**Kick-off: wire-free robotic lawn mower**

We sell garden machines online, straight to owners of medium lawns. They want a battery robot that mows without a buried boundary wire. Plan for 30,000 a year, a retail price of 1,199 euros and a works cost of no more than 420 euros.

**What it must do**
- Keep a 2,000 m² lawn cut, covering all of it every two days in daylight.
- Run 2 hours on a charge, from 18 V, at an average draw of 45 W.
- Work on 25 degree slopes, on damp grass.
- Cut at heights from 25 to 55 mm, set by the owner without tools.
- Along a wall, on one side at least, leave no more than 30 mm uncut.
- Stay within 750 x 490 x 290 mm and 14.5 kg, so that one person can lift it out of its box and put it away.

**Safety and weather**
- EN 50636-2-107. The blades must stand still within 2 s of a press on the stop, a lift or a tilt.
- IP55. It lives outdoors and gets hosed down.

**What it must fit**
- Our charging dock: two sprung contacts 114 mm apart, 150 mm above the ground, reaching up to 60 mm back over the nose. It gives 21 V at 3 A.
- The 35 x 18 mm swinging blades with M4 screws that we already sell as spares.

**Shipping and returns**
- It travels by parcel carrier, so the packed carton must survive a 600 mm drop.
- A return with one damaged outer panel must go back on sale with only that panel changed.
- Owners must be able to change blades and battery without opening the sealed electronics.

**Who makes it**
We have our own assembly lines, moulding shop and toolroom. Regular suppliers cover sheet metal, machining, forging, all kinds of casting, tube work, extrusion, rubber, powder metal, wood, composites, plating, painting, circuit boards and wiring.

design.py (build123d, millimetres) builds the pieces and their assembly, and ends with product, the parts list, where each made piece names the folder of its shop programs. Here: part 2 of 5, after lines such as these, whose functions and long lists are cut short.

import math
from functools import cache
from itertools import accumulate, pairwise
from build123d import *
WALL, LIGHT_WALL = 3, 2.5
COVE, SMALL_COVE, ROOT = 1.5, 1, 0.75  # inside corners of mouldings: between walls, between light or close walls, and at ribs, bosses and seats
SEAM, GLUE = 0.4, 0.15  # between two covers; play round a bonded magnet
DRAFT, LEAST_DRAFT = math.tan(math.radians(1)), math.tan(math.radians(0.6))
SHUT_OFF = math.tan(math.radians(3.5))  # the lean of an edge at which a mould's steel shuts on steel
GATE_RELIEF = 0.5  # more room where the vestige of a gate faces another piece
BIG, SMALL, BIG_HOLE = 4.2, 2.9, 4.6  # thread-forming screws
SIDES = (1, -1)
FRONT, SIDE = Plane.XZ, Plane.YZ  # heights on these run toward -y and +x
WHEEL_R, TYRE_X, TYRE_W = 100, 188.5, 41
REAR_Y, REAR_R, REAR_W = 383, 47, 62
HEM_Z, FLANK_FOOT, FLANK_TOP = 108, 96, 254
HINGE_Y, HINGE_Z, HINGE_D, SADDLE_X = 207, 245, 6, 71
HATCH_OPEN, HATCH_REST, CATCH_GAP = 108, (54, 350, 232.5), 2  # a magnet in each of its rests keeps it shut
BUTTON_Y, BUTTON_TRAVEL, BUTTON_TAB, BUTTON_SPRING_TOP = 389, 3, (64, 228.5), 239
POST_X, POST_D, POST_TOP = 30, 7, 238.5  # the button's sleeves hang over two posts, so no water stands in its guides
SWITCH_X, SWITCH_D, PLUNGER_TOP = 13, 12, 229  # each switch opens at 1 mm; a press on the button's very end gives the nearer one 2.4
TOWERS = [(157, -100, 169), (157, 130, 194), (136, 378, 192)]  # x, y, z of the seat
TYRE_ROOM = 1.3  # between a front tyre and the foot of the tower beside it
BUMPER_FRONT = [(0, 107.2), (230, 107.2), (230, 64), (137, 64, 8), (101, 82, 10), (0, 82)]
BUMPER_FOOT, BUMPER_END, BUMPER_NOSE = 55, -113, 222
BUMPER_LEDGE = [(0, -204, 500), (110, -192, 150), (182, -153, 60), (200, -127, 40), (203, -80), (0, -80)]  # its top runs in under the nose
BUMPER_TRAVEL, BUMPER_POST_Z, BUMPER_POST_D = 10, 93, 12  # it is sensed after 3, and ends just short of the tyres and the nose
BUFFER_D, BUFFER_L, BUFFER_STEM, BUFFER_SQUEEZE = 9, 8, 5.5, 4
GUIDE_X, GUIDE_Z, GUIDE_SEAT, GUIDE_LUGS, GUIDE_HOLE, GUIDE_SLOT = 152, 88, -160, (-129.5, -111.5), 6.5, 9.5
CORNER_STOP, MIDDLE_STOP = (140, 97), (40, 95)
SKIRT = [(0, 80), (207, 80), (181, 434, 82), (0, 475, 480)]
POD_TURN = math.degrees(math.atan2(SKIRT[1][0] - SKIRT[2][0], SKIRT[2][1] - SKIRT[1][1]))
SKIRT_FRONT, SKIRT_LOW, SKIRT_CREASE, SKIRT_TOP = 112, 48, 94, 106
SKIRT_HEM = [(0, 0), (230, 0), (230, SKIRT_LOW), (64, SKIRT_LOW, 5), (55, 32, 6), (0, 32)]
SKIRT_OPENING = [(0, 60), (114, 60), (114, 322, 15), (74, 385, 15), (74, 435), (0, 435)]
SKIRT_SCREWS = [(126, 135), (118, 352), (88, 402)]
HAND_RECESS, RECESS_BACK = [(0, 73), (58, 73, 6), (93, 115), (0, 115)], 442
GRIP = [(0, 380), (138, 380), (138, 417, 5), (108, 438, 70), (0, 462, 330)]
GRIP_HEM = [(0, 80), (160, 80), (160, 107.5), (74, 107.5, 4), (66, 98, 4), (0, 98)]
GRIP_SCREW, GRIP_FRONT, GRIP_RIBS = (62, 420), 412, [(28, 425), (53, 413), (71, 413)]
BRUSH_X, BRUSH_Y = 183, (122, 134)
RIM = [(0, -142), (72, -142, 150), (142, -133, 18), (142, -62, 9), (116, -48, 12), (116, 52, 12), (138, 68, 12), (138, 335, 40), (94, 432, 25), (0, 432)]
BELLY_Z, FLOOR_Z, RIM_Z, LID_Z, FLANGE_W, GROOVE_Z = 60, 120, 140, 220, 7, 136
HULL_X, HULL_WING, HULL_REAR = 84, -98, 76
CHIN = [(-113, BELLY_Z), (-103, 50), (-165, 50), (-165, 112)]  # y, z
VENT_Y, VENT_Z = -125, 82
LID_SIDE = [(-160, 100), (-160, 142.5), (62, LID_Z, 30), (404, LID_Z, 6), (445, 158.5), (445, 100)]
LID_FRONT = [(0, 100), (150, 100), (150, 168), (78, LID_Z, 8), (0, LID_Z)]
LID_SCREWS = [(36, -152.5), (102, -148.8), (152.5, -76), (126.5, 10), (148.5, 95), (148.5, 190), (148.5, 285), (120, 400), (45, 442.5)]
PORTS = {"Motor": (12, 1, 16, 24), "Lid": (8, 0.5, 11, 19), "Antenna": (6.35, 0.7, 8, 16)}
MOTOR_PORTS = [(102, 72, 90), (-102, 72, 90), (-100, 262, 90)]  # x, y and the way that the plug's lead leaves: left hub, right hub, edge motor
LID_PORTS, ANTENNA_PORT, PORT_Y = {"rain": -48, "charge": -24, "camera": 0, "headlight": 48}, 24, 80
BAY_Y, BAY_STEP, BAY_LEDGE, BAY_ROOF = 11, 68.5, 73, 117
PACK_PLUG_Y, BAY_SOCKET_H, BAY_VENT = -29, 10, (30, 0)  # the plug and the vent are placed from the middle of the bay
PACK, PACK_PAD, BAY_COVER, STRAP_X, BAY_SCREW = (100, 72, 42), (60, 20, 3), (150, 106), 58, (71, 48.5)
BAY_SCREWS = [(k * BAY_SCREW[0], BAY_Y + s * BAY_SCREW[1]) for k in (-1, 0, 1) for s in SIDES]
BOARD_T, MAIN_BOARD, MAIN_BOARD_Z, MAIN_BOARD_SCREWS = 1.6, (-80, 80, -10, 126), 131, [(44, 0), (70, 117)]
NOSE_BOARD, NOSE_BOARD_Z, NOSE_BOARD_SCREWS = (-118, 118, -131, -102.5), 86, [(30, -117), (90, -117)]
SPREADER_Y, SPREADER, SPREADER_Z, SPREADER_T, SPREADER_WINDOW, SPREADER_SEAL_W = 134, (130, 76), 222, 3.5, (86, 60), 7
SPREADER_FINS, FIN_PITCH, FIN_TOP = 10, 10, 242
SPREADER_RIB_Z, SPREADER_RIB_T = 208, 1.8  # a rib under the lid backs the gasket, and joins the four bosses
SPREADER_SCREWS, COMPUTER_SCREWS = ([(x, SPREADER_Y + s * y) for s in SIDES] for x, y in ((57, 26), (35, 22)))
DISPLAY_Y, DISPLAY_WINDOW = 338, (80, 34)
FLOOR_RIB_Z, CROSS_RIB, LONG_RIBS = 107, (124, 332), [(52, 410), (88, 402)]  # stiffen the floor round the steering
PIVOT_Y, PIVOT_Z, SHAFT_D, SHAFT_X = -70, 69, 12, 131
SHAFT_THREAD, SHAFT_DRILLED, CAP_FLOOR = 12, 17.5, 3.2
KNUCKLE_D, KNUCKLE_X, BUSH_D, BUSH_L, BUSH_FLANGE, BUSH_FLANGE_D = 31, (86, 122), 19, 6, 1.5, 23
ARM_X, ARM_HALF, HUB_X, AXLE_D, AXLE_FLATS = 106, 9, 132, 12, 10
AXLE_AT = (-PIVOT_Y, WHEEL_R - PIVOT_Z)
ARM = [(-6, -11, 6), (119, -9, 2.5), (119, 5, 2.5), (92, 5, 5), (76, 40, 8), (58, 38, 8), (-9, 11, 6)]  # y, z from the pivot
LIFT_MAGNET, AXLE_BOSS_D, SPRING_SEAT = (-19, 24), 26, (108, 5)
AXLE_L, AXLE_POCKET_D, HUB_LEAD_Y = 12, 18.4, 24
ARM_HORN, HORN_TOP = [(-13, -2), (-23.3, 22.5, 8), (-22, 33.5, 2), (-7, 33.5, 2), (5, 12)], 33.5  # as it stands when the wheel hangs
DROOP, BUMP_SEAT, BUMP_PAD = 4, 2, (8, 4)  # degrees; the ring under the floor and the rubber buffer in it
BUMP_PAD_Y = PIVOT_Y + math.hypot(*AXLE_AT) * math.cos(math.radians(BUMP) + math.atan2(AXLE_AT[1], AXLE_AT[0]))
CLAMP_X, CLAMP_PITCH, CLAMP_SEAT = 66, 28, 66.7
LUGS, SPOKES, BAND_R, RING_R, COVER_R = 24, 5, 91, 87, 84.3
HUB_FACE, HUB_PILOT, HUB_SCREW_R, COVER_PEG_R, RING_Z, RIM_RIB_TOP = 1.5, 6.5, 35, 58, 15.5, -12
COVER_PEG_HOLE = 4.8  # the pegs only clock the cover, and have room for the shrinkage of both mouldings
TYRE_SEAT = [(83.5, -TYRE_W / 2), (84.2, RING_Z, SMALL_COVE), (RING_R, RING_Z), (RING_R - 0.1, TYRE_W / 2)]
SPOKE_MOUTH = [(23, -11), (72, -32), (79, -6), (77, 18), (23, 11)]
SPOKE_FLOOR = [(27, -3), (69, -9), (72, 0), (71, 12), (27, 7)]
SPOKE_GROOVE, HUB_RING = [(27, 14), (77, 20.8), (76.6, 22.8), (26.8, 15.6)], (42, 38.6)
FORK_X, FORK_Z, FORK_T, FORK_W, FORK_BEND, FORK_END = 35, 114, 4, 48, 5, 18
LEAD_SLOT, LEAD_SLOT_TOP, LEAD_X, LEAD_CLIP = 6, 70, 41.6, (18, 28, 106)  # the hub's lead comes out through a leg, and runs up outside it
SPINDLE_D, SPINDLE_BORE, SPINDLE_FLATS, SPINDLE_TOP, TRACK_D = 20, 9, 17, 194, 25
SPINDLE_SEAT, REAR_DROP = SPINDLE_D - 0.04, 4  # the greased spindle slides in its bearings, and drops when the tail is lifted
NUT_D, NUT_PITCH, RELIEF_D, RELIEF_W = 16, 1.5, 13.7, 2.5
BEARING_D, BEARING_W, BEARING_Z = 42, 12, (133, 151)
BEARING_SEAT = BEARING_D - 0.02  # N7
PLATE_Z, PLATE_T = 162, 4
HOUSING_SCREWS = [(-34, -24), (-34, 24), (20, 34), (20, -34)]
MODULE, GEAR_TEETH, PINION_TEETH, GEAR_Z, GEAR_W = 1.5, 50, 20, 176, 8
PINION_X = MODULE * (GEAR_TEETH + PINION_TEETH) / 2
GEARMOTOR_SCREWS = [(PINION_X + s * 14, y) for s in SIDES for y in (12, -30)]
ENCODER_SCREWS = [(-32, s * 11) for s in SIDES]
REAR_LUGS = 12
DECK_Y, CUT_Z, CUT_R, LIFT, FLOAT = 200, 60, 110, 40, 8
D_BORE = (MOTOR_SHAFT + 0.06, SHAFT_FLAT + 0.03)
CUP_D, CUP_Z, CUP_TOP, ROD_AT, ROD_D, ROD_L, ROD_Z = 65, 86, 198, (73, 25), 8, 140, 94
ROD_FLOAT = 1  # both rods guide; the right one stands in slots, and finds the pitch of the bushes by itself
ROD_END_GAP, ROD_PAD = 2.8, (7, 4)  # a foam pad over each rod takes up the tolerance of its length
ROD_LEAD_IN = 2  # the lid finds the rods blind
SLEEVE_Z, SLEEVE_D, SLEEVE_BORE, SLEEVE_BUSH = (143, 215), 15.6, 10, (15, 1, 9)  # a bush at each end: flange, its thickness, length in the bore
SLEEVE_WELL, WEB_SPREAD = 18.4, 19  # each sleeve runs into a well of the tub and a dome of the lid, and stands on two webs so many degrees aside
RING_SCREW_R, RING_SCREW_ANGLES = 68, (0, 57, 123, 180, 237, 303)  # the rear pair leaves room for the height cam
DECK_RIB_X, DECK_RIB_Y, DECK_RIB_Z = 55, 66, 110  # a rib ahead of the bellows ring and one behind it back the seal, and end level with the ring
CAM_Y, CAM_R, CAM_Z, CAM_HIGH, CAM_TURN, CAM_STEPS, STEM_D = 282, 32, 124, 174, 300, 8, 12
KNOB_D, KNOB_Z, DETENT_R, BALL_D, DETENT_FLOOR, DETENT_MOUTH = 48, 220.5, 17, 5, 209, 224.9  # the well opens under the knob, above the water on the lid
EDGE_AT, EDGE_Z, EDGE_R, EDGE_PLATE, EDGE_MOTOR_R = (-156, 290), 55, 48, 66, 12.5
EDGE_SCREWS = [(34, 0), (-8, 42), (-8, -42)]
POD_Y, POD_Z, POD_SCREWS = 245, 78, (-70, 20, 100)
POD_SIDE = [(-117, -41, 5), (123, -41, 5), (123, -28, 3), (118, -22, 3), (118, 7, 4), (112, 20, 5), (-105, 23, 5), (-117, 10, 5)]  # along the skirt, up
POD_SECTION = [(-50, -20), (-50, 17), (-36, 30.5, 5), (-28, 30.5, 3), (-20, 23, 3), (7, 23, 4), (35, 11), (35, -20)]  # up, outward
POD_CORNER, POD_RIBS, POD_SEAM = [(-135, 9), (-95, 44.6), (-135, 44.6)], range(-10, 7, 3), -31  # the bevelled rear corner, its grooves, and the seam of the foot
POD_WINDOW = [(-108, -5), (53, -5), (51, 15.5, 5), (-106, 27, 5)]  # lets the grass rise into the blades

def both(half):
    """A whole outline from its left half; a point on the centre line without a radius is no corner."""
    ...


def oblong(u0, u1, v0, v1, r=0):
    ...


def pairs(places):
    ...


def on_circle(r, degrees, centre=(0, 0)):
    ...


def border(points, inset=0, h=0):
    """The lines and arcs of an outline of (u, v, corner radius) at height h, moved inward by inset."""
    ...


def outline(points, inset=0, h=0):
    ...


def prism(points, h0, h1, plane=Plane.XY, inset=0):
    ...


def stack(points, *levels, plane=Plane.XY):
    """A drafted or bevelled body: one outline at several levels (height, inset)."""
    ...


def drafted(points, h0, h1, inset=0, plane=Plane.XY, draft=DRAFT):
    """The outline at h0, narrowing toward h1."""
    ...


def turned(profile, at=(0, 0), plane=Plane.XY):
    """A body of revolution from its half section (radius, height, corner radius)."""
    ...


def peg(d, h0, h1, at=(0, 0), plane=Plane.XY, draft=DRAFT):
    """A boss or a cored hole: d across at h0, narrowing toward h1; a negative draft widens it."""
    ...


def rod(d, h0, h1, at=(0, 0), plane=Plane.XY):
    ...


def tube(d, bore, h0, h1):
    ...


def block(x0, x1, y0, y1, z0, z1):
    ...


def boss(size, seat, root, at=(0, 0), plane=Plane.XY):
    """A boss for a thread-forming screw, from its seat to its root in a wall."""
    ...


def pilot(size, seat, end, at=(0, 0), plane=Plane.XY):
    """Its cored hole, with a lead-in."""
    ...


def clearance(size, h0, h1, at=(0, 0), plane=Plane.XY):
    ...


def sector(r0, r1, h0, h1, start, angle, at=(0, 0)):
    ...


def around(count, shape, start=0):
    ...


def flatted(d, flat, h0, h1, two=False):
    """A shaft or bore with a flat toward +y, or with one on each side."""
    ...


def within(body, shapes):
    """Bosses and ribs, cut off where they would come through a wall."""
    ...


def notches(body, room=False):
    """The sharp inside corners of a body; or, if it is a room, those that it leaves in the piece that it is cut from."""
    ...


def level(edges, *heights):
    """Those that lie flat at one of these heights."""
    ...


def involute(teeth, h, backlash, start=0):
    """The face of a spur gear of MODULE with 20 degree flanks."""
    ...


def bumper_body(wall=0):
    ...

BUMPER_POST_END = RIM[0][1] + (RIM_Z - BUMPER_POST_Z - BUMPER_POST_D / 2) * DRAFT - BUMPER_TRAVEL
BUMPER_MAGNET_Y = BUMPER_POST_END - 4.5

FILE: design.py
def bumper_ledge(less=0):
    under = BUMPER_FRONT[0][1] - 2.6 + less
    slab = prism([(-240, under - (240 + BUMPER_END) * LEAST_DRAFT), (-100, under - (100 + BUMPER_END) * LEAST_DRAFT), (-100, 130), (-240, 130)], -240, 240, SIDE)
    return slab - prism(both(BUMPER_LEDGE), 90, 140, inset=-less)


def bumper_buffers():
    """x, y and z of each buffer's seat: two face the tub's corners, and two its front wall."""
    faces = [(*CORNER_STOP, GUIDE_LUGS[0] - lug_face(CORNER_STOP[1])), (*MIDDLE_STOP, RIM[0][1] + (RIM_Z - MIDDLE_STOP[1]) * DRAFT)]
    return pairs([(x, y - BUMPER_TRAVEL - BUFFER_L + BUFFER_SQUEEZE, z) for x, z, y in faces])


def make_bumper():
    post, guides = (0, BUMPER_POST_Z), [(s * GUIDE_X, GUIDE_Z) for s in SIDES]
    with BuildPart() as bumper:
        add(bumper_body() & drafted(both(BUMPER_FRONT), -BUMPER_END, BUMPER_NOSE, plane=FRONT, draft=LEAST_DRAFT))
        add(bumper_body(WALL) - bumper_ledge(), mode=Mode.SUBTRACT)
        posts = [peg(BUMPER_POST_D, -BUMPER_POST_END, BUMPER_NOSE, post, FRONT, -LEAST_DRAFT)] + [peg(11, -GUIDE_SEAT, BUMPER_NOSE, at, FRONT, -DRAFT) for at in guides]
        posts += [peg(10, -y, BUMPER_NOSE, (x, z), FRONT, -LEAST_DRAFT) for x, y, z in bumper_buffers()]
        floors = [drafted(oblong(s * 147, s * 220, 66, 68), -BUMPER_END + 1, 202, plane=FRONT, draft=-LEAST_DRAFT) for s in SIDES]  # close the corner blocks below
        add(within(bumper_body(WALL / 2), posts + floors))
        mouth, seat = -BUMPER_POST_END, -BUMPER_MAGNET_Y
        add(turned([(0, mouth), (4.5, mouth), (4.05, mouth + 0.5), (4.05, seat), (3.55, seat), (3.05, 211), (0, 211)], post, FRONT), mode=Mode.SUBTRACT)
        add([peg(BUFFER_STEM, -y, 190 if abs(x) > 100 else 210, (x, z), FRONT, LEAST_DRAFT) for x, y, z in bumper_buffers()], mode=Mode.SUBTRACT)
        add([rod(6, -GUIDE_SEAT, -GUIDE_SEAT + 8, at, FRONT) for at in guides] + [peg(5.4, -GUIDE_SEAT + 8, 184.5, at, FRONT) for at in guides], mode=Mode.SUBTRACT)
    return bumper.part


def skirt_body(wall=0):
    (x, y), lean = SKIRT[1], math.tan(math.radians(POD_TURN))
    plan = [(0, y - 2 * wall), (x + 2 * wall * lean, y - 2 * wall), *SKIRT[2:]]
    low, crease = 20 - wall, SKIRT_CREASE - 0.4 * wall
    return stack(both(plan), (low, wall + (low - SKIRT_LOW) * DRAFT), (crease, wall + (crease - SKIRT_LOW) * DRAFT), (SKIRT_TOP - wall, 12.5 + 0.4 * wall))


def hand_recess(wall=0):
    back = RECESS_BACK - wall
    return prism(both(HAND_RECESS), -430, -500, FRONT, -wall) & prism([(back + 0.6, 60), (490, 60), (490, 125), (back - 0.6, 125)], -120, 120, SIDE)


def pod_plane():
    """The outer face of the right skirt: x runs forward, y up, z outward."""
    (x0, y0), (x1, y1) = SKIRT[1], SKIRT[2][:2]
    along = Vector(x0 - x1, y1 - y0).normalized()
    out = Vector(-along.Y, along.X)
    spot = Vector(-x0, y0, POD_Z) + along * ((POD_Y - y0) / along.Y) - out * ((POD_Z - SKIRT_LOW) * DRAFT)
    return Plane(spot, x_dir=-along, z_dir=out + Vector(0, 0, DRAFT))


def skirt_front():
    """All that lies ahead of the skirt; its front edges lean for the mould's shut-off"""
    edge = [(SKIRT_FRONT + (z - POD_Z) * SHUT_OFF, z) for z in (0, 120)]
    return prism([(60, 0), *edge, (60, 120)], -230, 230, SIDE)


def edge_bosses():
    return [(EDGE_AT[0] + x, EDGE_AT[1] + y) for x, y in EDGE_SCREWS]


def make_skirt():
    under, plate = SKIRT_TOP - LIGHT_WALL, EDGE_PLATE + WALL
    with BuildPart() as skirt:
        add(skirt_body())
        add(skirt_body(LIGHT_WALL), mode=Mode.SUBTRACT)
        add(within(skirt_body(1.2), [hand_recess(LIGHT_WALL)] + [boss(BIG, plate, SKIRT_TOP, at) for at in edge_bosses()]))
        add([hand_recess(), prism(both(SKIRT_OPENING), 96, 120)], mode=Mode.SUBTRACT)
        add([skirt_front(), prism(both(SKIRT_HEM), -60, -500, FRONT)], mode=Mode.SUBTRACT)
        add(blade_gap(), mode=Mode.SUBTRACT)
        add(pod_holes(), mode=Mode.SUBTRACT)
        holes = [clearance(BIG, under - 1, SKIRT_TOP + 1, at) for at in pairs(SKIRT_SCREWS)] + [pilot(BIG, plate, plate + 34, at) for at in edge_bosses()]
        holes += [rod(3.4, under - 1, SKIRT_TOP + 1, (s * BRUSH_X, y)) for s in SIDES for y in BRUSH_Y]
        holes += [rod(12, under - 1, SKIRT_TOP + 1, at) for at in pairs(TOWERS[1:])]  # a driver reaches the shell's screws through these
        add(holes, mode=Mode.SUBTRACT)
    return skirt.part


def blade_gap():
    y, top = EDGE_AT[1], EDGE_PLATE + WALL + 1.5
    return prism([(y - 50, 40), (y + 54, 40), (y + 52, top, 4), (y - 48, top, 4)], -230, -182, SIDE)


def pod_holes(reach=2):
    spots = [pod_plane().from_local_coords((-u, 0, -LIGHT_WALL / 2)) for u in POD_SCREWS]
    return [rod(SMALL + 0.6, spot.X + 2, spot.X - reach, (spot.Y, spot.Z), SIDE) for spot in spots]


def grip_rim(*levels):
    return stack(both(GRIP), *levels)


def make_rear_grip():
    with BuildPart() as grip:
        add(grip_rim((96, 0.4), (FLOOR_Z - WALL / 2, 0), (139, 0.4)))
        add([grip_rim((FLOOR_Z, 3.1), (140, 2.7)), grip_rim((95, 2.7), (FLOOR_Z - WALL, 3.1))], mode=Mode.SUBTRACT)
        add(prism([(370, 90), (GRIP_FRONT + 0.6, 90), (GRIP_FRONT, FLOOR_Z - WALL / 2), (GRIP_FRONT + 0.6, 145), (370, 145)], -150, 150, SIDE), mode=Mode.SUBTRACT)
        add(prism(both(GRIP_HEM), -400, -480, FRONT), mode=Mode.SUBTRACT)
        add(within(grip_rim((96, 1.5), (FLOOR_Z, 1.5)), [drafted(oblong(x - 1.1, x + 1.1, y, 470), FLOOR_Z - WALL + 0.5, HEM_Z, draft=LEAST_DRAFT) for x, y in pairs(GRIP_RIBS)]))
        add([clearance(BIG, FLOOR_Z - 4, FLOOR_Z + 1, at) for at in pairs([GRIP_SCREW])], mode=Mode.SUBTRACT)
    return grip.part


def pod_body(wall=0):
    side = [(-u, *rest) for u, *rest in POD_SIDE]
    outer = Rot(0, POD_TURN, 0) * prism(POD_SECTION, -150, 150, SIDE, wall)
    taper = prism([(130, -20), (130, 7.5), (40, 28), (-150, 60), (-150, -20)], -60, 60, FRONT, wall)
    above_foot = Rot(0, POD_TURN, 0) * prism([(-31, 32.5), (-8, 11), (40, 11), (40, 60), (-31, 60)], -160, -80, SIDE, -wall)
    return (((drafted(side, -wall, 45, wall) & outer) & taper) - (prism(POD_CORNER, -60, 60, FRONT, -wall) & above_foot)).solid()


def pod_window():
    return prism(POD_WINDOW, 36, 45, FRONT)


def make_edge_pod():
    with BuildPart() as pod:
        add(pod_body())
        add(pod_body(LIGHT_WALL), mode=Mode.SUBTRACT)
        add(within(pod_body(1.2), [boss(SMALL, 0, 40, (-u, 0)) for u in POD_SCREWS]))
        add([pilot(SMALL, 0, depth, (-u, 0)) for u, depth in zip(POD_SCREWS, (14, 21, 26))], mode=Mode.SUBTRACT)
        add([prism(POD_CORNER, -v - 1.6, -v, FRONT, -1) for v in POD_RIBS], mode=Mode.SUBTRACT)
        add(block(-130, 130, POD_SEAM - 1.2, POD_SEAM, -1, 50) - pod_body(0.5), mode=Mode.SUBTRACT)
        add(pod_window(), mode=Mode.SUBTRACT)
    return pod.part


# ---------------------------------------------------------------- chassis
def relief(wall=0):
    """The room under the chassis for the swing arms, the deck and the rear wheel."""
    plan = [(0, HULL_REAR), (HULL_X, HULL_REAR, 10), (HULL_X, HULL_WING, 5), (200, HULL_WING), (200, 500), (0, 500)]
    return drafted(both(plan), 50, FLOOR_Z + wall, -wall - 10 * DRAFT)


def belly_pockets(wall=0):
    (length, width), low, r = BAY_COVER, 50 - wall, SHAFT_D / 2
    cover = drafted(oblong(-length / 2, length / 2, BAY_Y - width / 2, BAY_Y + width / 2, 4), low, BAY_STEP + wall, -wall - 1)
    ledge = drafted(oblong(-64.6, 64.6, BAY_Y - 40, BAY_Y + 40, 4), low, BAY_LEDGE + wall, -wall - 0.4)
    bay = drafted(oblong(-PACK[0] / 2, PACK[0] / 2, BAY_Y - PACK[1] / 2, BAY_Y + PACK[1] / 2, 3), low, BAY_ROOF + wall, -wall - 1.8)
    channel = prism([(PIVOT_Y - r - 0.6, low), (PIVOT_Y + r + 0.6, low), (PIVOT_Y + r, PIVOT_Z + r, r - 0.3), (PIVOT_Y - r, PIVOT_Z + r, r - 0.3)], -100, 100, SIDE, -wall)
    clamps = [drafted(oblong(s * CLAMP_X - 8, s * CLAMP_X + 8, PIVOT_Y - 20, PIVOT_Y + 20, 3), low, CLAMP_SEAT + wall, -wall - 0.6) for s in SIDES]
    vent = peg(9.4 + 1.6 * wall, low, VENT_Z - LIGHT_WALL * (not wall), (0, VENT_Y), draft=LEAST_DRAFT)
    return [cover, ledge, bay, channel, *clamps, vent]


def hull(wall=0):
    body = drafted(both(RIM), RIM_Z + wall, BELLY_Z + wall, wall - wall * DRAFT)
    return body.cut(relief(wall), prism(CHIN, -160, 160, SIDE, -wall))


def tub_body(wall=0):
    return hull(wall).cut(*belly_pockets(wall))


def tub_room():
    """The inside of the tub, with its corners rounded."""
    pockets, floor = belly_pockets(WALL), BELLY_Z + WALL
    room = hull(WALL).cut(*pockets[3:-1]).solid()
    room = room.fillet(COVE, notches(room, True).filter_by_position(Axis.Z, 0, RIM_Z))
    bay = block(-100, 100, -60, 80, 40, floor).fuse(*pockets[:3]).solid()
    bay = bay.fillet(ROOT, level(notches(bay), floor))
    return room.cut(bay.fillet(COVE, notches(bay)), pockets[-1])


def ring_screws():
    return [on_circle(RING_SCREW_R, angle, (0, DECK_Y)) for angle in RING_SCREW_ANGLES]


def clamp_screws():
    return [(a * CLAMP_X, PIVOT_Y + b * CLAMP_PITCH / 2) for a in SIDES for b in SIDES]


def rods():
    return pairs([(ROD_AT[0], DECK_Y + ROD_AT[1])])


def tub_bosses():
    """Every screw boss in the tub: size, place, seat, root, end of the hole."""
    top = FLOOR_Z + WALL
    rows = [(BIG, at, BAY_STEP, BAY_STEP + 15.5, BAY_STEP + 13) for at in BAY_SCREWS]
    rows += [(BIG, (s * STRAP_X, BAY_Y), BAY_LEDGE, BAY_LEDGE + 16, BAY_LEDGE + 13.5) for s in SIDES]
    rows += [(BIG, at, CLAMP_SEAT, CLAMP_SEAT + 15, CLAMP_SEAT + 12.5) for at in clamp_screws()]
    rows += [(BIG, at, FLOOR_Z, FLOOR_Z + 14.5, FLOOR_Z + 12) for at in ring_screws() + pairs([GRIP_SCREW])]
    rows += [(BIG, at, SKIRT_TOP, FLOOR_Z + 1, FLOOR_Z + 0.5) for at in pairs(SKIRT_SCREWS)]
    rows += [(BIG, at, RIM_Z, RIM_Z - 17.5, RIM_Z - 15) for at in pairs(LID_SCREWS)]
    rows += [(BIG, (x, REAR_Y + y), PLATE_Z, top - 1, top + 1) for x, y in HOUSING_SCREWS]
    rows += [(SMALL, (x, y), MAIN_BOARD_Z, BAY_ROOF + 2 if y < HULL_REAR else top - 1, MAIN_BOARD_Z - 9.5) for x, y in pairs(MAIN_BOARD_SCREWS)]
    rows += [(SMALL, at, NOSE_BOARD_Z, 60, 68.5) for at in pairs(NOSE_BOARD_SCREWS)]
    return rows


def bumper_lugs():
    """A wing at each front corner, and under it the two lugs that guide the bumper, joined by a web."""
    wings = [drafted(oblong(s * 130, s * (GUIDE_X + 9), GUIDE_LUGS[0] - 3, GUIDE_LUGS[1] + 3, 2), RIM_Z, RIM_Z - WALL) for s in SIDES]
    (front, rear), web, end = GUIDE_LUGS, GUIDE_X + 5.6, GUIDE_X + 8
    plan = [(128, front - 1.3), (end, front - 1.3, 2.5), (end, rear + 1.3, 2.5), (128, rear + 1.3), (128, rear - 1.3), (web, rear - 1.3, 1.8), (web, front + 1.3, 1.8), (128, front + 1.3)]
    return wings + [drafted([(s * x, *rest) for x, *rest in plan], GUIDE_Z - 8, RIM_Z - 1, draft=-LEAST_DRAFT) for s in SIDES]

def floor_ribs():
    """The ribs under the floor: round the steering, beside the bellows, and one for each swing arm's horn to meet when its wheel hangs."""
    span, front = CROSS_RIB
    plans = [oblong(-span, span, front - 1, front + 1)] + [oblong(x - 1, x + 1, front, y) for x, y in pairs(LONG_RIBS)]
    backing = [drafted(oblong(-DECK_RIB_X, DECK_RIB_X, y - 1, y + 1), DECK_RIB_Z, FLOOR_Z + 1, draft=-LEAST_DRAFT) for y in (DECK_Y - DECK_RIB_Y, DECK_Y + DECK_RIB_Y)]
    stops = [drafted(oblong(s * ARM_X - 1.3, s * ARM_X + 1.3, HULL_WING - 2, PIVOT_Y - 6), PIVOT_Z + HORN_TOP, FLOOR_Z + 1, draft=-LEAST_DRAFT) for s in SIDES]
    return [drafted(plan, FLOOR_RIB_Z, FLOOR_Z + 1, draft=-LEAST_DRAFT) for plan in plans] + backing + stops


def lug_face(z):
    """Half the thickness of a bumper lug at that height."""
    return 1.3 + (z - GUIDE_Z + 8) * LEAST_DRAFT


def guide_holes(reach=6):
    """Only the left rear one is round; the three slots let the bumper shrink, grow and swing."""
    (front, rear), r = GUIDE_LUGS, GUIDE_HOLE / 2
    slot = lambda x, back: prism(oblong(x - GUIDE_SLOT / 2, x + GUIDE_SLOT / 2, GUIDE_Z - r, GUIDE_Z + r, r - 0.1), -back - 6, -front + reach, FRONT)
    return [slot(GUIDE_X, front) + rod(GUIDE_HOLE - 0.02, -front, -rear - 6, (GUIDE_X, GUIDE_Z), FRONT), slot(-GUIDE_X, rear)]


def rod_seats(play, mouth, floor):
    """The blind holes of the two guide rods, narrowing from the mouth to the floor."""
    (left, (x, y)), r = rods(), (ROD_D + play) / 2
    return [peg(2 * r, floor, mouth, left, draft=-LEAST_DRAFT), drafted(oblong(x - r - ROD_FLOAT / 2, x + r + ROD_FLOAT / 2, y - r, y + r, r - 0.1), floor, mouth, draft=-LEAST_DRAFT)]


def sleeve_well(end, mouth, wall=0):
    """The room for a sleeve of the motor cup at an end of its travel, or the wall round that room."""
    r, end = SLEEVE_WELL / 2 + wall, end + math.copysign(wall, end - mouth)
    return [turned([(0, end), (r, end, SMALL_COVE + wall), (r + abs(mouth - end) * DRAFT, mouth), (0, mouth)], at) for at in rods()]


def make_tub():
    top, steering, cam, lowest = FLOOR_Z + WALL, (0, REAR_Y), (0, CAM_Y), SLEEVE_Z[0] - SLEEVE_BUSH[1] - LIFT
    with BuildPart() as tub:
        add(tub_body())
        add([drafted(both(RIM), RIM_Z, GROOVE_Z - WALL, -FLANGE_W), *bumper_lugs()])
        fillet(level(notches(tub.part), FLOOR_Z, BAY_ROOF), COVE)
        fillet(notches(tub.part).filter_by_position(Axis.Z, 100, RIM_Z), SMALL_COVE)
        add(floor_ribs())
        fillet(notches(tub.part).filter_by_position(Axis.Z, BAY_STEP - 1, RIM_Z).filter_by_position(Axis.Y, HULL_WING - 5, 500), ROOT)
        add(tub_room(), mode=Mode.SUBTRACT)
        add(drafted(both(RIM), GROOVE_Z, RIM_Z + 1, -4.8, draft=-DRAFT) - drafted(both(RIM), GROOVE_Z - 1, RIM_Z + 2, -0.3), mode=Mode.SUBTRACT)  # groove for the seal
        fillet(level(notches(tub.part), GROOVE_Z), SMALL_COVE)
        # A boss that is open only at its seat narrows toward its shut end
        bosses = [peg(2.3 * size, seat, root, at) if abs(end - seat) < abs(root - seat) - 2 and size == BIG else boss(size, seat, root, at) for size, at, seat, root, end in tub_bosses()]
        add([b - prism(CHIN, -160, 160, SIDE, -1) if b.center().Y < HULL_WING and b.center().Z < 100 else b for b in bosses])
        add(sleeve_well(lowest, FLOOR_Z + 1, LIGHT_WALL) + [peg(14, lowest, ROD_Z - LIGHT_WALL, at) for at in rods()])
        fillet(level(notches(tub.part), top, FLOOR_Z, lowest - LIGHT_WALL).filter_by(lambda edge: edge.is_closed), ROOT)
        seats = [turned([(5.8, FLOOR_Z + 1), (5.5, FLOOR_Z - 7), (3.7, FLOOR_Z - 7), (3.5, FLOOR_Z + 1)], (s * ARM_X, PIVOT_Y + SPRING_SEAT[0])) for s in SIDES]
        seats += [turned([(BUMP_PAD[0] / 2 + r, FLOOR_Z + z) for r, z in ((3, 1), (2.8, -BUMP_SEAT), (1, -BUMP_SEAT), (0.8, 1))], (s * ARM_X, BUMP_PAD_Y)) for s in SIDES]
        seats += [turned([(25.2, top - 1), (30, top - 1), (30, top), (28, top, COVE), (27.8, top + 10), (25.5, top + 10)], steering)]
        seats += [turned([(4, top - 1), (6.45, top - 1), (6.2, CAM_Z + 10), (4.2, CAM_Z + 10)], cam)]
        seats += [sector(CAM_R + 1, CAM_R + 5, top - 1, top + 4, 75, 30, cam)]  # the cam's end stop
        add(seats)
        holes = [pilot(size, seat, end, at) for size, at, seat, _, end in tub_bosses()] + guide_holes()
        holes += sleeve_well(lowest, top + 1) + rod_seats(0.05, lowest + 1, ROD_Z) + [rod(PORTS["Motor"][0] + 0.2, FLOOR_Z - 1, top + 1, (x, y)) for x, y, _ in MOTOR_PORTS]
        holes += [rod(CUP_D + 7, FLOOR_Z - 1, top + 1, (0, DECK_Y)), rod(TRACK_D + 5, FLOOR_Z - 1, top + 1, steering), turned(oblong(21.6, 24.4, top - 1.5, top + 1, 0.4), steering)]
        holes += [rod(4, VENT_Z - 4, VENT_Z + 1, (0, VENT_Y)), prism(oblong(-14, 14, BAY_Y - 35, BAY_Y - 23, 3), BAY_ROOF - 1, BAY_ROOF + 4)]
        add(holes, mode=Mode.SUBTRACT)
    return tub.part


def make_lid_seal():
    """Squeezed by a fifth in the tub's groove."""
    with BuildPart() as seal:
        add(stack(both(RIM), (GROOVE_Z, -3.6), (GROOVE_Z + 2.5, -4.3), (RIM_Z + 1, -3.4)))
        add(stack(both(RIM), (GROOVE_Z, -1.5), (GROOVE_Z + 2.5, -0.8), (RIM_Z + 1, -1.7)), mode=Mode.SUBTRACT)
    return seal.part


def lid_body(wall=0):
    walls = drafted(both(RIM), RIM_Z - 2 * wall, 230, wall - 2 * wall * DRAFT)
    return ((walls & prism(LID_SIDE, -170, 170, SIDE, wall)) & prism(both(LID_FRONT), 200, -500, FRONT, wall)).solid()


def tower(x, y, z, wall=0):
    return peg(19 - 1.7 * wall, RIM_Z, z - wall, (x, y), draft=2 * DRAFT)


def about_spreader(size, r, more=0):
    x, y = size[0] / 2 + more, size[1] / 2 + more
    return oblong(-x, x, SPREADER_Y - y, SPREADER_Y + y, r)


def make_lid():
    under, cam, (x_rest, y_rest, z_rest) = LID_Z - WALL, (0, CAM_Y), HATCH_REST
    detent, posts, highest = (0, CAM_Y + DETENT_R), pairs([(POST_X, BUTTON_Y)]), SLEEVE_Z[1] + SLEEVE_BUSH[1] + FLOAT
    rod_top = ROD_Z + ROD_L + ROD_END_GAP
    r_pin, r_stem, rests = HINGE_D / 2, STEM_D / 2, pairs([(x_rest, y_rest)])
    pads = [drafted(oblong(s * (x - 22), s * (x + 12), y - 11.5, y + 11.5, 8), RIM_Z, RIM_Z + WALL) for x, y, _ in TOWERS for s in SIDES]
    with BuildPart() as lid:
        add(lid_body())
        add([drafted(both(RIM), RIM_Z, RIM_Z + WALL, -FLANGE_W), *[peg(11, RIM_Z, RIM_Z + WALL, at) for at in pairs(LID_SCREWS)], *pads])
        add([tower(*place) for place in pairs(TOWERS)] + sleeve_well(highest, CUP_TOP, LIGHT_WALL))
        fillet(level(notches(lid.part), RIM_Z + WALL), COVE)
        add([lid_body(WALL), *[tower(*place, WALL) for place in pairs(TOWERS)]], mode=Mode.SUBTRACT)
        fillet(notches(lid.part).filter_by_position(Axis.Z, RIM_Z + 2, LID_Z), COVE)
        ribs = [drafted(oblong(x - 0.8, x + 0.8, y - s * 2.2, y - s * 7), RIM_Z - 2.5, 190, draft=-LEAST_DRAFT) - block(x - 2, x + 2, y, y - s * 3.3, RIM_Z - 4, RIM_Z)
                for x in (-20, 20) for s, y in ((-1, RIM[0][1]), (1, RIM[-1][1]))]
        pegs = within(lid_body(WALL / 2), ribs)  # their feet locate the lid in the tub
        inside = [peg(STEM_D + 8, under - 5, under + 1, cam, draft=-DRAFT), peg(9, DETENT_FLOOR - 2, under + 1, detent, draft=-DRAFT)]
        inside += [turned([(0, SPREADER_Z - 14.5), (4.4, SPREADER_Z - 14.5), (4.6, under + 1), (4.4, SPREADER_Z), (0, SPREADER_Z)], at) for at in pairs(SPREADER_SCREWS)]
        rib = about_spreader((2 * SPREADER_SCREWS[0][0], SPREADER_WINDOW[1] + SPREADER_SEAL_W), SPREADER_SEAL_W)
        inside += [drafted(rib, SPREADER_RIB_Z, under + 1, -SPREADER_RIB_T / 2, draft=-LEAST_DRAFT) - drafted(rib, SPREADER_RIB_Z, under + 1, SPREADER_RIB_T / 2, draft=LEAST_DRAFT)]
        outside = [drafted(oblong(s * SADDLE_X - 1.5, s * SADDLE_X + 1.5, HINGE_Y - 9, HINGE_Y + 9), HINGE_Z + 2.5, LID_Z - 1, draft=-DRAFT) for s in SIDES]
        outside += [peg(10.4, z_rest, LID_Z - 1, at, draft=-DRAFT) for at in rests] + [peg(7.6, DETENT_MOUTH, LID_Z - 1, detent, draft=-DRAFT)]
        outside += [peg(14, rod_top + LIGHT_WALL, LID_Z - 1, at, draft=-DRAFT) for at in rods()] + [peg(POST_D, LID_Z - 1, POST_TOP, at, draft=LEAST_DRAFT) for at in posts]
        outside += [peg(STEM_D + 6, KNOB_Z, LID_Z - 1, cam)]  # the knob stands on it, and the cam hangs from the knob
        add(pegs + inside + outside)
        fillet(level(notches(lid.part), under), ROOT)
        saddle = [(HINGE_Y - r_pin - 0.5, HINGE_Z + 3), (HINGE_Y - r_pin - 0.15, HINGE_Z - r_pin - 0.1, r_pin), (HINGE_Y + r_pin + 0.15, HINGE_Z - r_pin - 0.1, r_pin), (HINGE_Y + r_pin + 0.5, HINGE_Z + 3)]
        holes = [prism(saddle, -80, 80, SIDE)] + [clearance(BIG, RIM_Z - 1, RIM_Z + 4, at) for at in pairs(LID_SCREWS)] + [clearance(BIG, z - 4, z + 1, (x, y)) for x, y, z in pairs(TOWERS)]
        holes += [drafted(oblong(s * (TYRE_X - TYRE_W / 2 - TYRE_ROOM), s * TYRE_X, -2 * WHEEL_R, 0), RIM_Z, RIM_Z + 2 * WALL, draft=-DRAFT) for s in SIDES]  # flats beside the tyres
        holes += sleeve_well(highest, CUP_TOP) + rod_seats(0.1, highest - 1, rod_top) + [peg(3.4, under, POST_TOP - 2, at, draft=LEAST_DRAFT) for at in posts]
        holes += [peg(ROD_D + 2 * ROD_LEAD_IN, highest, highest + ROD_LEAD_IN + 0.5, at, draft=1) for at in rods()]
        holes += [rod(SWITCH_D + 0.2, under - 1, LID_Z + 1, at) for at in pairs([(SWITCH_X, BUTTON_Y)])]
        holes += [turned([(0, under - 6), (r_stem + 1.65, under - 6), (r_stem + 1.6, under - 2.2), (r_stem + 0.2, under - 2.2), (r_stem + 0.15, LID_Z + 1), (0, LID_Z + 1)], cam)]
        holes += [peg(6 + GLUE, z_rest - CATCH_GAP, under - 1, at, draft=-LEAST_DRAFT) for at in rests]
        holes += [peg(BALL_D + 0.2, DETENT_FLOOR, DETENT_MOUTH + 1, detent, draft=-LEAST_DRAFT)] + [pilot(BIG, SPREADER_Z, SPREADER_Z - 12, at) for at in pairs(SPREADER_SCREWS)]
        holes += [rod(PORTS["Lid"][0] + 0.2, under - 1, LID_Z + 1, (x, PORT_Y)) for x in LID_PORTS.values()] + [rod(PORTS["Antenna"][0] + 0.15, under - 1, LID_Z + 1, (ANTENNA_PORT, PORT_Y))]
        holes += [prism(about_spreader(SPREADER_WINDOW, 3), under - 1, LID_Z + 1)]
        holes += [prism(oblong(-DISPLAY_WINDOW[0] / 2, DISPLAY_WINDOW[0] / 2, DISPLAY_Y - DISPLAY_WINDOW[1] / 2, DISPLAY_Y + DISPLAY_WINDOW[1] / 2, 2), under - 1, LID_Z + 1)]
        tick = block(KNOB_D / 2 + 1, KNOB_D / 2 + 6, -0.6, 0.6, LID_Z - 0.5, LID_Z + 1)  # one for each 5 mm of cutting height
        holes += [Pos(*cam) * Rot(0, 0, 120 + k * CAM_TURN / CAM_STEPS) * tick for k in range(CAM_STEPS + 1)]
        add(holes, mode=Mode.SUBTRACT)
    return lid.part


def bay_outline():
    return oblong(-BAY_COVER[0] / 2, BAY_COVER[0] / 2, -BAY_COVER[1] / 2, BAY_COVER[1] / 2, 4)


def bay_holes():
    return [(x, y - BAY_Y) for x, y in BAY_SCREWS]


GASKET_T, GASKET_FITTED, GASKET_WINDOW, COVER_STOP_D = 3, 2, oblong(-63, 63, -40, 40, 4), 7.4


def gasket_outline():
    """Notched round the cover's stops, so that every screw stays on the wet side."""
    (length, width), gap = BAY_COVER, COVER_STOP_D / 2 + 0.5
    x, y = BAY_SCREW[0] - gap, BAY_SCREW[1] - gap
    quarter = [(gap, y, 2), (gap, width / 2, 1), (x, width / 2, 1), (x, y, 2), (length / 2, y, 1)]
    return both([(u, -v, r) for u, v, r in quarter] + quarter[::-1])


def make_battery_gasket():
    """Closed-cell foam, squeezed by a third."""
    with BuildPart() as gasket:
        with BuildSketch():
            add(outline(gasket_outline()))
            add(outline(GASKET_WINDOW), mode=Mode.SUBTRACT)
        extrude(amount=GASKET_T, dir=(0, 0, 1))
    return gasket.part


def make_battery_cover():
    """Its screws draw it against six stops; a ring outside keeps it flat between them."""
    rim = oblong(-66, 66, -43.6, 43.6, 4)
    with BuildPart() as cover:
        add(drafted(bay_outline(), 0, -LIGHT_WALL))
        add(drafted(rim, -1, -6) - drafted(rim, -7, 0, 1.6))
        add([drafted(oblong(-58, 58, y - 0.8, y + 0.8), 0, 3) for y in (-30, -15, 15, 30)])
        add([peg(COVER_STOP_D, 0, GASKET_FITTED, at) for at in bay_holes()])
        add([clearance(BIG, -3, 3, at) for at in bay_holes()] + [rod(4, -3, 1, BAY_VENT)], mode=Mode.SUBTRACT)
    return cover.part


STRAP_W, STRAP_T, CLAMP_W = 13, 1.5, 14


def make_battery_strap():
    with BuildPart() as strap:
        with BuildSketch():
            RectangleRounded(2 * STRAP_X + STRAP_W - 2, STRAP_W, 3)
            with GridLocations(2 * STRAP_X, 0, 2, 1):
                Circle(BIG_HOLE / 2, mode=Mode.SUBTRACT)
        extrude(amount=STRAP_T)
    return strap.part


CLAMP_END = CLAMP_PITCH / 2 + 5.5


def make_shaft_clamp():
    """A cap under the cross shaft, sunk in the belly; z = 0 lies against the tub."""
    plan, shaft = oblong(-CLAMP_W / 2, CLAMP_W / 2, -CLAMP_END, CLAMP_END, 3), (0, PIVOT_Z - CLAMP_SEAT)
    with BuildPart() as clamp:
        add(drafted(plan, 0, -8))
        add(block(-10, 10, -25, 25, -9, -WALL) - rod(SHAFT_D + 2 * WALL, -11, 11, shaft, SIDE), mode=Mode.SUBTRACT)
        add([rod(SHAFT_D, -10, 10, shaft, SIDE), *[clearance(BIG, -4, 1, (0, s * CLAMP_PITCH / 2)) for s in SIDES]], mode=Mode.SUBTRACT)
    return clamp.part


def plate(size, t, r, holes):
    x0, x1, y0, y1 = size
    with BuildPart() as part:
        with BuildSketch():
            with Locations(((x0 + x1) / 2, (y0 + y1) / 2)):
                RectangleRounded(x1 - x0, y1 - y0, r)
            for d, places in holes:
                with Locations(*pairs(places)):
                    Circle(d / 2, mode=Mode.SUBTRACT)
        extrude(amount=t)
    return part.part


SPREADER_TAP = 8


def spreader_blank():
    """The heat spreader as cast: 0.035 m2 of it shed the computer's 6 W at about 25 K."""
    top, half, cast = SPREADER_Z + SPREADER_T, SPREADER[1] / 2 - 1, 1.5 * DRAFT
    places = [(k - (SPREADER_FINS - 1) / 2) * FIN_PITCH for k in range(SPREADER_FINS)]
    with BuildPart() as spreader:
        add(drafted(about_spreader(SPREADER, 6), SPREADER_Z, top, draft=2 * DRAFT))
        add([drafted(oblong(x - 1.25, x + 1.25, SPREADER_Y - half, SPREADER_Y + half), top - 1, FIN_TOP, draft=cast) for x in places])
        add([peg(7.4, top - 1, SPREADER_Z + SPREADER_TAP + 5.5, at, draft=cast) for at in pairs(COMPUTER_SCREWS)])
        add([peg(BIG_HOLE, SPREADER_Z, top, at, draft=-3 * DRAFT) for at in pairs(SPREADER_SCREWS)], mode=Mode.SUBTRACT)
    return spreader.part


def make_heat_spreader():
    z = SPREADER_Z + SPREADER_TAP
    with BuildPart() as spreader:
        add(spreader_blank())
        add([turned([(0, SPREADER_Z), (1.5, SPREADER_Z), (1.5, z), (1.25, z), (1.25, z + 2), (0, z + 2.75)], at) for at in pairs(COMPUTER_SCREWS)], mode=Mode.SUBTRACT)
    return spreader.part


def make_spreader_gasket():
    """Self-adhesive closed-cell foam, squeezed by a third."""
    with BuildPart() as gasket:
        with BuildSketch():
            add(outline(about_spreader(SPREADER_WINDOW, 8, SPREADER_SEAL_W)))
            add(outline(about_spreader(SPREADER_WINDOW, 3)), mode=Mode.SUBTRACT)
        extrude(amount=GASKET_T, dir=(0, 0, 1))
    return gasket.part


def make_main_board():
    return plate(MAIN_BOARD, BOARD_T, 3, [(3.2, MAIN_BOARD_SCREWS)])


def make_nose_board():
    return plate(NOSE_BOARD, BOARD_T, 3, [(3.2, NOSE_BOARD_SCREWS)])


# ---------------------------------------------------------------- front suspension and wheels
def make_cross_shaft():
    with BuildPart() as shaft:
        Cylinder(SHAFT_D / 2, 2 * SHAFT_X)
        chamfer(shaft.edges().filter_by(GeomType.CIRCLE), 0.5)
        add([turned([(0, s * SHAFT_X), (3, s * SHAFT_X), (3, s * (SHAFT_X - SHAFT_THREAD)), (2.5, s * (SHAFT_X - SHAFT_THREAD)), (2.5, s * (SHAFT_X - SHAFT_DRILLED + 1.5)), (0, s * (SHAFT_X - SHAFT_DRILLED))]) for s in SIDES], mode=Mode.SUBTRACT)
    return shaft.part


ARM_BORE_CAST = 17.4


def arm_blank():
    """The left swing arm as cast, about its pivot: the die parts at x = ARM_X."""
    (x0, x1), mid, cast = KNUCKLE_X, ARM_X, 2 * DRAFT

    def barrel(d, lo, hi, at):
        return turned([(0, lo), (d / 2 - (mid - lo) * DRAFT, lo), (d / 2, mid), (d / 2 - (hi - mid) * DRAFT, hi), (0, hi)], at, SIDE)

    with BuildPart() as arm:
        add(stack(ARM, (mid - ARM_HALF, ARM_HALF * DRAFT), (mid, 0), (mid + ARM_HALF, ARM_HALF * DRAFT), plane=SIDE))
        add([drafted(ARM, mid + s * 2, mid + s * 10, 3.6, SIDE, -cast) for s in SIDES], mode=Mode.SUBTRACT)
        add([barrel(KNUCKLE_D, x0, x1, (0, 0)), barrel(AXLE_BOSS_D, mid - ARM_HALF - 1, HUB_X, AXLE_AT)])
        add(Rot(DROOP, 0, 0) * stack(ARM_HORN, (mid - 3, 3 * DRAFT), (mid, 0), (mid + 3, 3 * DRAFT), plane=SIDE))
        y, z = SPRING_SEAT
        add(stack([(y - 5.8, z - 1), (y + 5.8, z - 1), (y + 5, z + 8, 2), (y - 5, z + 8, 2)], (mid - 2, 0.1), (mid, 0), (mid + 2, 0.1), plane=SIDE))  # centres the spring
        cored = [turned([(0, x0), (ARM_BORE_CAST / 2 + 0.6, x0), (ARM_BORE_CAST / 2, mid), (ARM_BORE_CAST / 2 + 0.4, x1), (0, x1)], plane=SIDE)]
        cored += [peg(AXLE_POCKET_D, HUB_X - AXLE_L, mid - 11, AXLE_AT, SIDE, -DRAFT), rod(8 + GLUE, mid - 4, mid, LIFT_MAGNET, SIDE)]
        cored += [SIDE * Pos(*AXLE_AT) * Rot(0, 0, 90) * (peg(AXLE_D + 0.15, HUB_X - AXLE_L - 1, HUB_X + 1, draft=-DRAFT) & drafted(oblong(-9, 9, -AXLE_FLATS / 2, AXLE_FLATS / 2), HUB_X - AXLE_L - 2, HUB_X + 2, -0.02, draft=-LEAST_DRAFT))]
        add(cored, mode=Mode.SUBTRACT)
    return arm.part


def make_left_arm():
    with BuildPart() as arm:
        add(arm_blank())
        add(rod(BUSH_D, KNUCKLE_X[0] - 1, KNUCKLE_X[1] + 1, plane=SIDE), mode=Mode.SUBTRACT)
    return arm.part


def make_right_arm():
    with BuildPart() as arm:
        add(mirror(make_left_arm(), SIDE, mode=Mode.PRIVATE))
    return arm.part


def revolved(profile):
    with BuildPart() as part:
        with BuildSketch(Plane.XZ):
            add(outline(profile))
        revolve(axis=Axis.Z)
    return part.part


def make_pivot_bush():
    r, bore = BUSH_D / 2 + 0.045, SHAFT_D / 2 + 0.1
    return revolved([(bore + 0.4, -BUSH_FLANGE), (BUSH_FLANGE_D / 2, -BUSH_FLANGE), (BUSH_FLANGE_D / 2, 0), (r, 0), (r, BUSH_L - 0.6), (r - 0.6, BUSH_L), (bore, BUSH_L), (bore, 0.4 - BUSH_FLANGE)])


def make_pivot_cap():
    """Keeps an arm on the cross shaft; z = 0 is the shaft's end."""
    neck = KNUCKLE_X[1] + BUSH_FLANGE + 0.2 - SHAFT_X
    return revolved([(3.3, 0), (6.1, 0), (6.25, neck), (9.9, neck), (10, 0), (12.5, 0), (15.3, 5), (15.5, 14), (13, 14), (12.8, 6.2), (10, CAP_FLOOR), (3.3, CAP_FLOOR)])


def coil(outer, wire, length):
    with BuildPart() as spring:
        with BuildSketch():
            Circle(outer / 2)
            Circle(outer / 2 - wire, mode=Mode.SUBTRACT)
        extrude(amount=length)
    return spring.part


# Springs: outer diameter, wire, fitted length, free length, active coils
SPRINGS = {"wheel": (15.9, 1.6, FLOOR_Z - PIVOT_Z - SPRING_SEAT[1], 54.5, 9.5),
           "bumper": (9.6, 1, GUIDE_LUGS[0] - lug_face(GUIDE_Z + 4.5) - GUIDE_SEAT, 32, 8),
           "button": (12.4, 0.8, BUTTON_SPRING_TOP - LID_Z, 24, 4),
           "detent": (4.8, 0.8, 12.8, 14.7, 8)}


def make_wheel_spring():
    return coil(*SPRINGS["wheel"][:3])


def make_bumper_spring():
    return coil(*SPRINGS["bumper"][:3])


def make_button_spring():
    return coil(*SPRINGS["button"][:3])


def make_detent_spring():
    return coil(*SPRINGS["detent"][:3])


def make_rim():
    half, web = TYRE_W / 2, HUB_FACE + WALL
    with BuildPart() as rim:
        with BuildSketch(Plane.XZ):
            add(outline([(15.15, HUB_FACE), (47.2, HUB_FACE, COVE), (47.5, -14), (49.7, -14), (50, HUB_FACE, COVE), (80.4, HUB_FACE, 1.5), (80.9, -half), *TYRE_SEAT,
                         (COVER_R + 0.35, half), (COVER_R + 0.3, 18, ROOT), (81.4, 18), (81.1, web, 1.5), (15.15, web)]))
        revolve(axis=Axis.Z)
        add(around(2 * SPOKES, drafted(oblong(49, 81.5, -1.1, 1.1), HUB_FACE + 1, RIM_RIB_TOP, draft=LEAST_DRAFT), 18))
        add(around(2 * SPOKES, drafted(oblong(82, 86, -2, 2), RING_Z, -half, draft=LEAST_DRAFT), 18))  # keys that drive the tyre
        roots = notches(rim.part)
        fillet(roots - level(roots, RIM_RIB_TOP), ROOT)
        with PolarLocations(HUB_SCREW_R, SPOKES, 36):
            Hole(5.5 / 2)
        with PolarLocations(COVER_PEG_R, SPOKES):
            Hole(COVER_PEG_HOLE / 2)
    return rim.part


def make_tyre():
    """Two staggered rows of paddles; it is moulded onto the rim."""
    half = TYRE_W / 2
    paddle = [(BAND_R - 1.5, -4.6), (WHEEL_R, -1.3), (WHEEL_R, 1.3), (BAND_R - 1.5, 4.6)]
    with BuildPart() as tyre:
        with BuildSketch(Plane.XZ):
            add(outline([(BAND_R - 0.4, -half), (BAND_R, 0), (BAND_R - 0.4, half), (RING_R - 1, half), (RING_R - 1, RING_Z + 1), (TYRE_SEAT[0][0] - 1, RING_Z + 1), (TYRE_SEAT[0][0] - 1, -half)]))
        revolve(axis=Axis.Z)
        add(around(LUGS, drafted(paddle, 0, half, draft=LEAST_DRAFT)) + around(LUGS, drafted(paddle, 0, -half, draft=LEAST_DRAFT), 180 / LUGS))
        add(make_rim(), mode=Mode.SUBTRACT)
    return tyre.part


def spoke_recess(wall=0):
    return Solid.make_loft([Wire(border(SPOKE_FLOOR, -0.9 * wall, 13 - wall)), Wire(border(SPOKE_MOUTH, -1.2 * wall, TYRE_W / 2 + 0.2 - wall / 2))], ruled=True)


COVER_SEAT, CAP_D, CAP_SNAP = HUB_PILOT + LIGHT_WALL, 27, 0.4
COVER_BEVEL = 0.6  # behind its edge, clear of the rounded seat in the rim
COVER_GATE = COVER_R - GATE_RELIEF  # a flat on its edge keeps the gate off the rim
CAP_BORE = CAP_D / 2 + CAP_SNAP + GATE_RELIEF  # a radius that clears the gate on the cap's bead; the three nibs centre the cap
CAP_BEAD, BEAD_LAND, NIB_Z, CAP_TOP = (CAP_D / 2 + CAP_SNAP, COVER_SEAT + 0.5), 0.7, COVER_SEAT + 1.7, TYRE_W / 2 - 0.4


def snap_windows():
    """The core reaches through these to form the underside of the three nibs that hold the hub cap."""
    return around(3, sector(11, CAP_BORE + 0.1, HUB_PILOT - 1, NIB_Z, -14, 28), 60)


def make_wheel_cover():
    face, back, r = TYRE_W / 2, TYRE_W / 2 - LIGHT_WALL, CAP_D / 2
    with BuildPart() as cover:
        with BuildSketch(Plane.XZ):
            add(outline([(2.75, HUB_PILOT), (16.2, HUB_PILOT), (16.5, back), (COVER_R - COVER_BEVEL, back), (COVER_R, back + COVER_BEVEL), (COVER_R - 0.04, face), (r + 1.2, face), (CAP_BORE + 0.1, face - 0.2), (CAP_BORE, COVER_SEAT), (2.75, COVER_SEAT)]))
        revolve(axis=Axis.Z)
        nib = turned([(r, NIB_Z), (r + 1.3, NIB_Z), (r + 1.3, NIB_Z + 5.4), (r, NIB_Z + 0.5)])
        add(around(3, nib & sector(10, 16, COVER_SEAT, face, -11, 22), 60))
        add(snap_windows(), mode=Mode.SUBTRACT)
        add(drafted(oblong(COVER_GATE, COVER_R + 2, -12, 12), back + COVER_BEVEL, face + 1, draft=-DRAFT) + block(COVER_GATE, COVER_R + 2, -12, 12, back - 1, back + COVER_BEVEL), mode=Mode.SUBTRACT)
        add(around(SPOKES, spoke_recess(2.4)))
        fillet(level(notches(cover.part), back).filter_by(lambda edge: edge.length > 50), SMALL_COVE)
        add(around(SPOKES, peg(4.1, 11, HUB_FACE, (COVER_PEG_R, 0), draft=LEAST_DRAFT)))
        add(around(SPOKES, spoke_recess()), mode=Mode.SUBTRACT)
        add(around(SPOKES, drafted([(30, 3), (68, 5), (68, 9.5), (30, 5.5)], 13.5, 12, draft=20 * DRAFT)), mode=Mode.SUBTRACT)
        add([tube(*HUB_RING, face - 0.7, face + 1), *around(SPOKES, prism(SPOKE_GROOVE, face - 0.7, face + 1))], mode=Mode.SUBTRACT)
    return cover.part


def make_hub_cap():
    """The back of its bead slopes, so that it can be prised off to reach the screw of the wheel cover."""
    r, top = CAP_D / 2, CAP_TOP
    return revolved([(0, top), (r - 0.2, top, 1.2), (r - 0.05, NIB_Z), (CAP_BEAD[0], CAP_BEAD[1] + BEAD_LAND), CAP_BEAD, (r - 0.1, COVER_SEAT), (r - 1.6, COVER_SEAT), (r - 1.8, top - 2, SMALL_COVE), (0, top - 2)])


# ---------------------------------------------------------------- steering and rear wheel
def fork_leg(z=REAR_R):
    """The side view of a leg, with its slot for the axle and, narrower above it, for the lead: y, z."""
    half, slot, neck = FORK_W / 2, AXLE_FLATS / 2 + 0.1, FORK_Z - FORK_T - FORK_BEND - 4
    foot, seat = z - FORK_END, z + math.sqrt(AXLE_D ** 2 - LEAD_SLOT ** 2) / 2
    right = [(LEAD_SLOT / 2, LEAD_SLOT_TOP, 2), (LEAD_SLOT / 2, seat + 0.1, 1), (slot, z + 3.5, 2), (slot, foot, 2), (FORK_END - 1, foot, 9), (half, neck, 20)]
    return right, [(-y, *rest) for y, *rest in right]


def make_fork():
    inner, outer, (right, left) = FORK_X, FORK_X + FORK_T, fork_leg()
    section = [(0, FORK_Z), (outer, FORK_Z, FORK_BEND + FORK_T), (outer, 20), (inner, 20), (inner, FORK_Z - FORK_T, FORK_BEND), (0, FORK_Z - FORK_T)]
    with BuildPart() as fork:
        add(prism(both(section), -30, 30, FRONT))
        add(prism(right + [(FORK_W / 2, 120), (-FORK_W / 2, 120)] + left[::-1], -50, 50, SIDE), mode=Mode.INTERSECT)
        add(rod(SPINDLE_D + 0.2, FORK_Z - 5, FORK_Z + 1), mode=Mode.SUBTRACT)
    return fork.part


GEAR_SEAT, GEAR_TOP, FLATS_Z = BEARING_Z[1] + BEARING_W, GEAR_Z + GEAR_W, GEAR_Z - 3

def make_spindle():
    r, seat, bore, foot, neck = SPINDLE_D / 2, SPINDLE_SEAT / 2, SPINDLE_BORE / 2, FORK_Z - FORK_T, GEAR_TOP - RELIEF_W
    with BuildPart() as spindle:
        with BuildSketch(Plane.XZ):
            Polygon((bore + 2.5, foot), (r - 0.5, foot), (r, foot + 0.5), (r, FORK_Z), (TRACK_D / 2, FORK_Z), (TRACK_D / 2, BEARING_Z[0] - 0.6), (TRACK_D / 2 - 0.6, BEARING_Z[0]), (seat, BEARING_Z[0]),
                    (seat, neck - 0.5), (seat - 0.5, neck), (RELIEF_D / 2, neck), (RELIEF_D / 2, GEAR_TOP), (NUT_D / 2, GEAR_TOP), (NUT_D / 2, SPINDLE_TOP - 1), (NUT_D / 2 - 1, SPINDLE_TOP),
                    (bore + 1, SPINDLE_TOP), (bore, SPINDLE_TOP - 1), (bore, foot + 2.5), align=None)
        revolve(axis=Axis.Z)
        add([block(-r, r, s * SPINDLE_FLATS / 2, s * 12, FLATS_Z, SPINDLE_TOP + 1) for s in SIDES], mode=Mode.SUBTRACT)
    return spindle.part


SPACER_D, SPACER_WALL = 25, 2


def make_bearing_spacer():
    return coil(SPACER_D, SPACER_WALL, BEARING_Z[1] - BEARING_Z[0] - BEARING_W)


def housing_blank():
    """The steering housing as cast."""
    foot, top = FLOOR_Z + WALL, PLATE_Z + PLATE_T
    plan = [(-41, -31, 7), (12, -41, 10), (PINION_X + 21, -38, 7), (PINION_X + 21, 20, 7), (24, 42, 8), (-41, 31, 7)]
    with BuildPart() as housing:
        add(peg(49.8, foot, PLATE_Z + 1, draft=-DRAFT * 0.9))
        add(drafted(plan, PLATE_Z, top, draft=2 * DRAFT))
        add([peg(BEARING_D - 0.5, foot, GEAR_SEAT - 0.3), peg(34, GEAR_SEAT - 1, top + 1, draft=3 * DRAFT)], mode=Mode.SUBTRACT)
        holes = [(4.7, at) for at in HOUSING_SCREWS + GEARMOTOR_SCREWS] + [(14.3, (PINION_X, 0))]
        add([peg(d, PLATE_Z, top, at, draft=-3 * DRAFT) for d, at in holes], mode=Mode.SUBTRACT)
    return housing.part


def make_steering_housing():
    with BuildPart() as housing:
        add(housing_blank())
        add(rod(BEARING_SEAT, FLOOR_Z, GEAR_SEAT), mode=Mode.SUBTRACT)
        add([rod(3, PLATE_Z - 1, PLATE_Z + 5, at) for at in ENCODER_SCREWS], mode=Mode.SUBTRACT)
    return housing.part


def make_steering_gear():
    root = MODULE * (GEAR_TEETH / 2 - 1.25)
    with BuildPart() as gear:
        with BuildSketch(Plane.XY.offset(GEAR_Z)):
            add(involute(GEAR_TEETH, 0, 0.4))  # with room to swell in the damp
        extrude(amount=GEAR_W, dir=(0, 0, 1))
        add(peg(2 * root - 6, GEAR_Z - 1, GEAR_TOP - WALL), mode=Mode.SUBTRACT)
        add(peg(25.4, GEAR_SEAT + REAR_DROP, GEAR_TOP - 1, draft=-LEAST_DRAFT))  # the hanging wheel rests it on the upper bearing
        fillet(level(notches(gear.part), GEAR_TOP - WALL), COVE)
        flats = drafted(oblong(-15, 15, -SPINDLE_FLATS / 2, SPINDLE_FLATS / 2), FLATS_Z, GEAR_TOP, -0.04, draft=-LEAST_DRAFT)
        add([peg(SPINDLE_D + 0.08, FLATS_Z, GEAR_TOP, draft=-LEAST_DRAFT) & flats, peg(SPINDLE_D + 0.08, FLATS_Z, GEAR_SEAT, draft=-LEAST_DRAFT)], mode=Mode.SUBTRACT)
    return gear.part


PINION_Z, PINION_W = GEAR_Z - REAR_DROP - 1, GEAR_W + REAR_DROP + 2


def pinion_face():
    return involute(PINION_TEETH, 0, 0.1, 180 / PINION_TEETH)


def make_steering_pinion():
    with BuildPart() as pinion:
        with BuildSketch():
            add(pinion_face())
        extrude(amount=PINION_W, dir=(0, 0, 1))
        add(flatted(*D_BORE, -1, PINION_W + 1), mode=Mode.SUBTRACT)
    return pinion.part


REAR_HUB_D, REAR_TYRE_BORE, REAR_FLANGE = 76, 74, (80, REAR_W / 2 - 3.5)  # the tyre is stretched over a flange, and sits tight between the two


def rear_keys(half):
    """Ribs on the hub that drive the tyre, one under each of its blocks."""
    return around(REAR_LUGS, block(REAR_HUB_D / 2 - 2, REAR_FLANGE[0] / 2 - 0.2, -2, 2, -half, half))
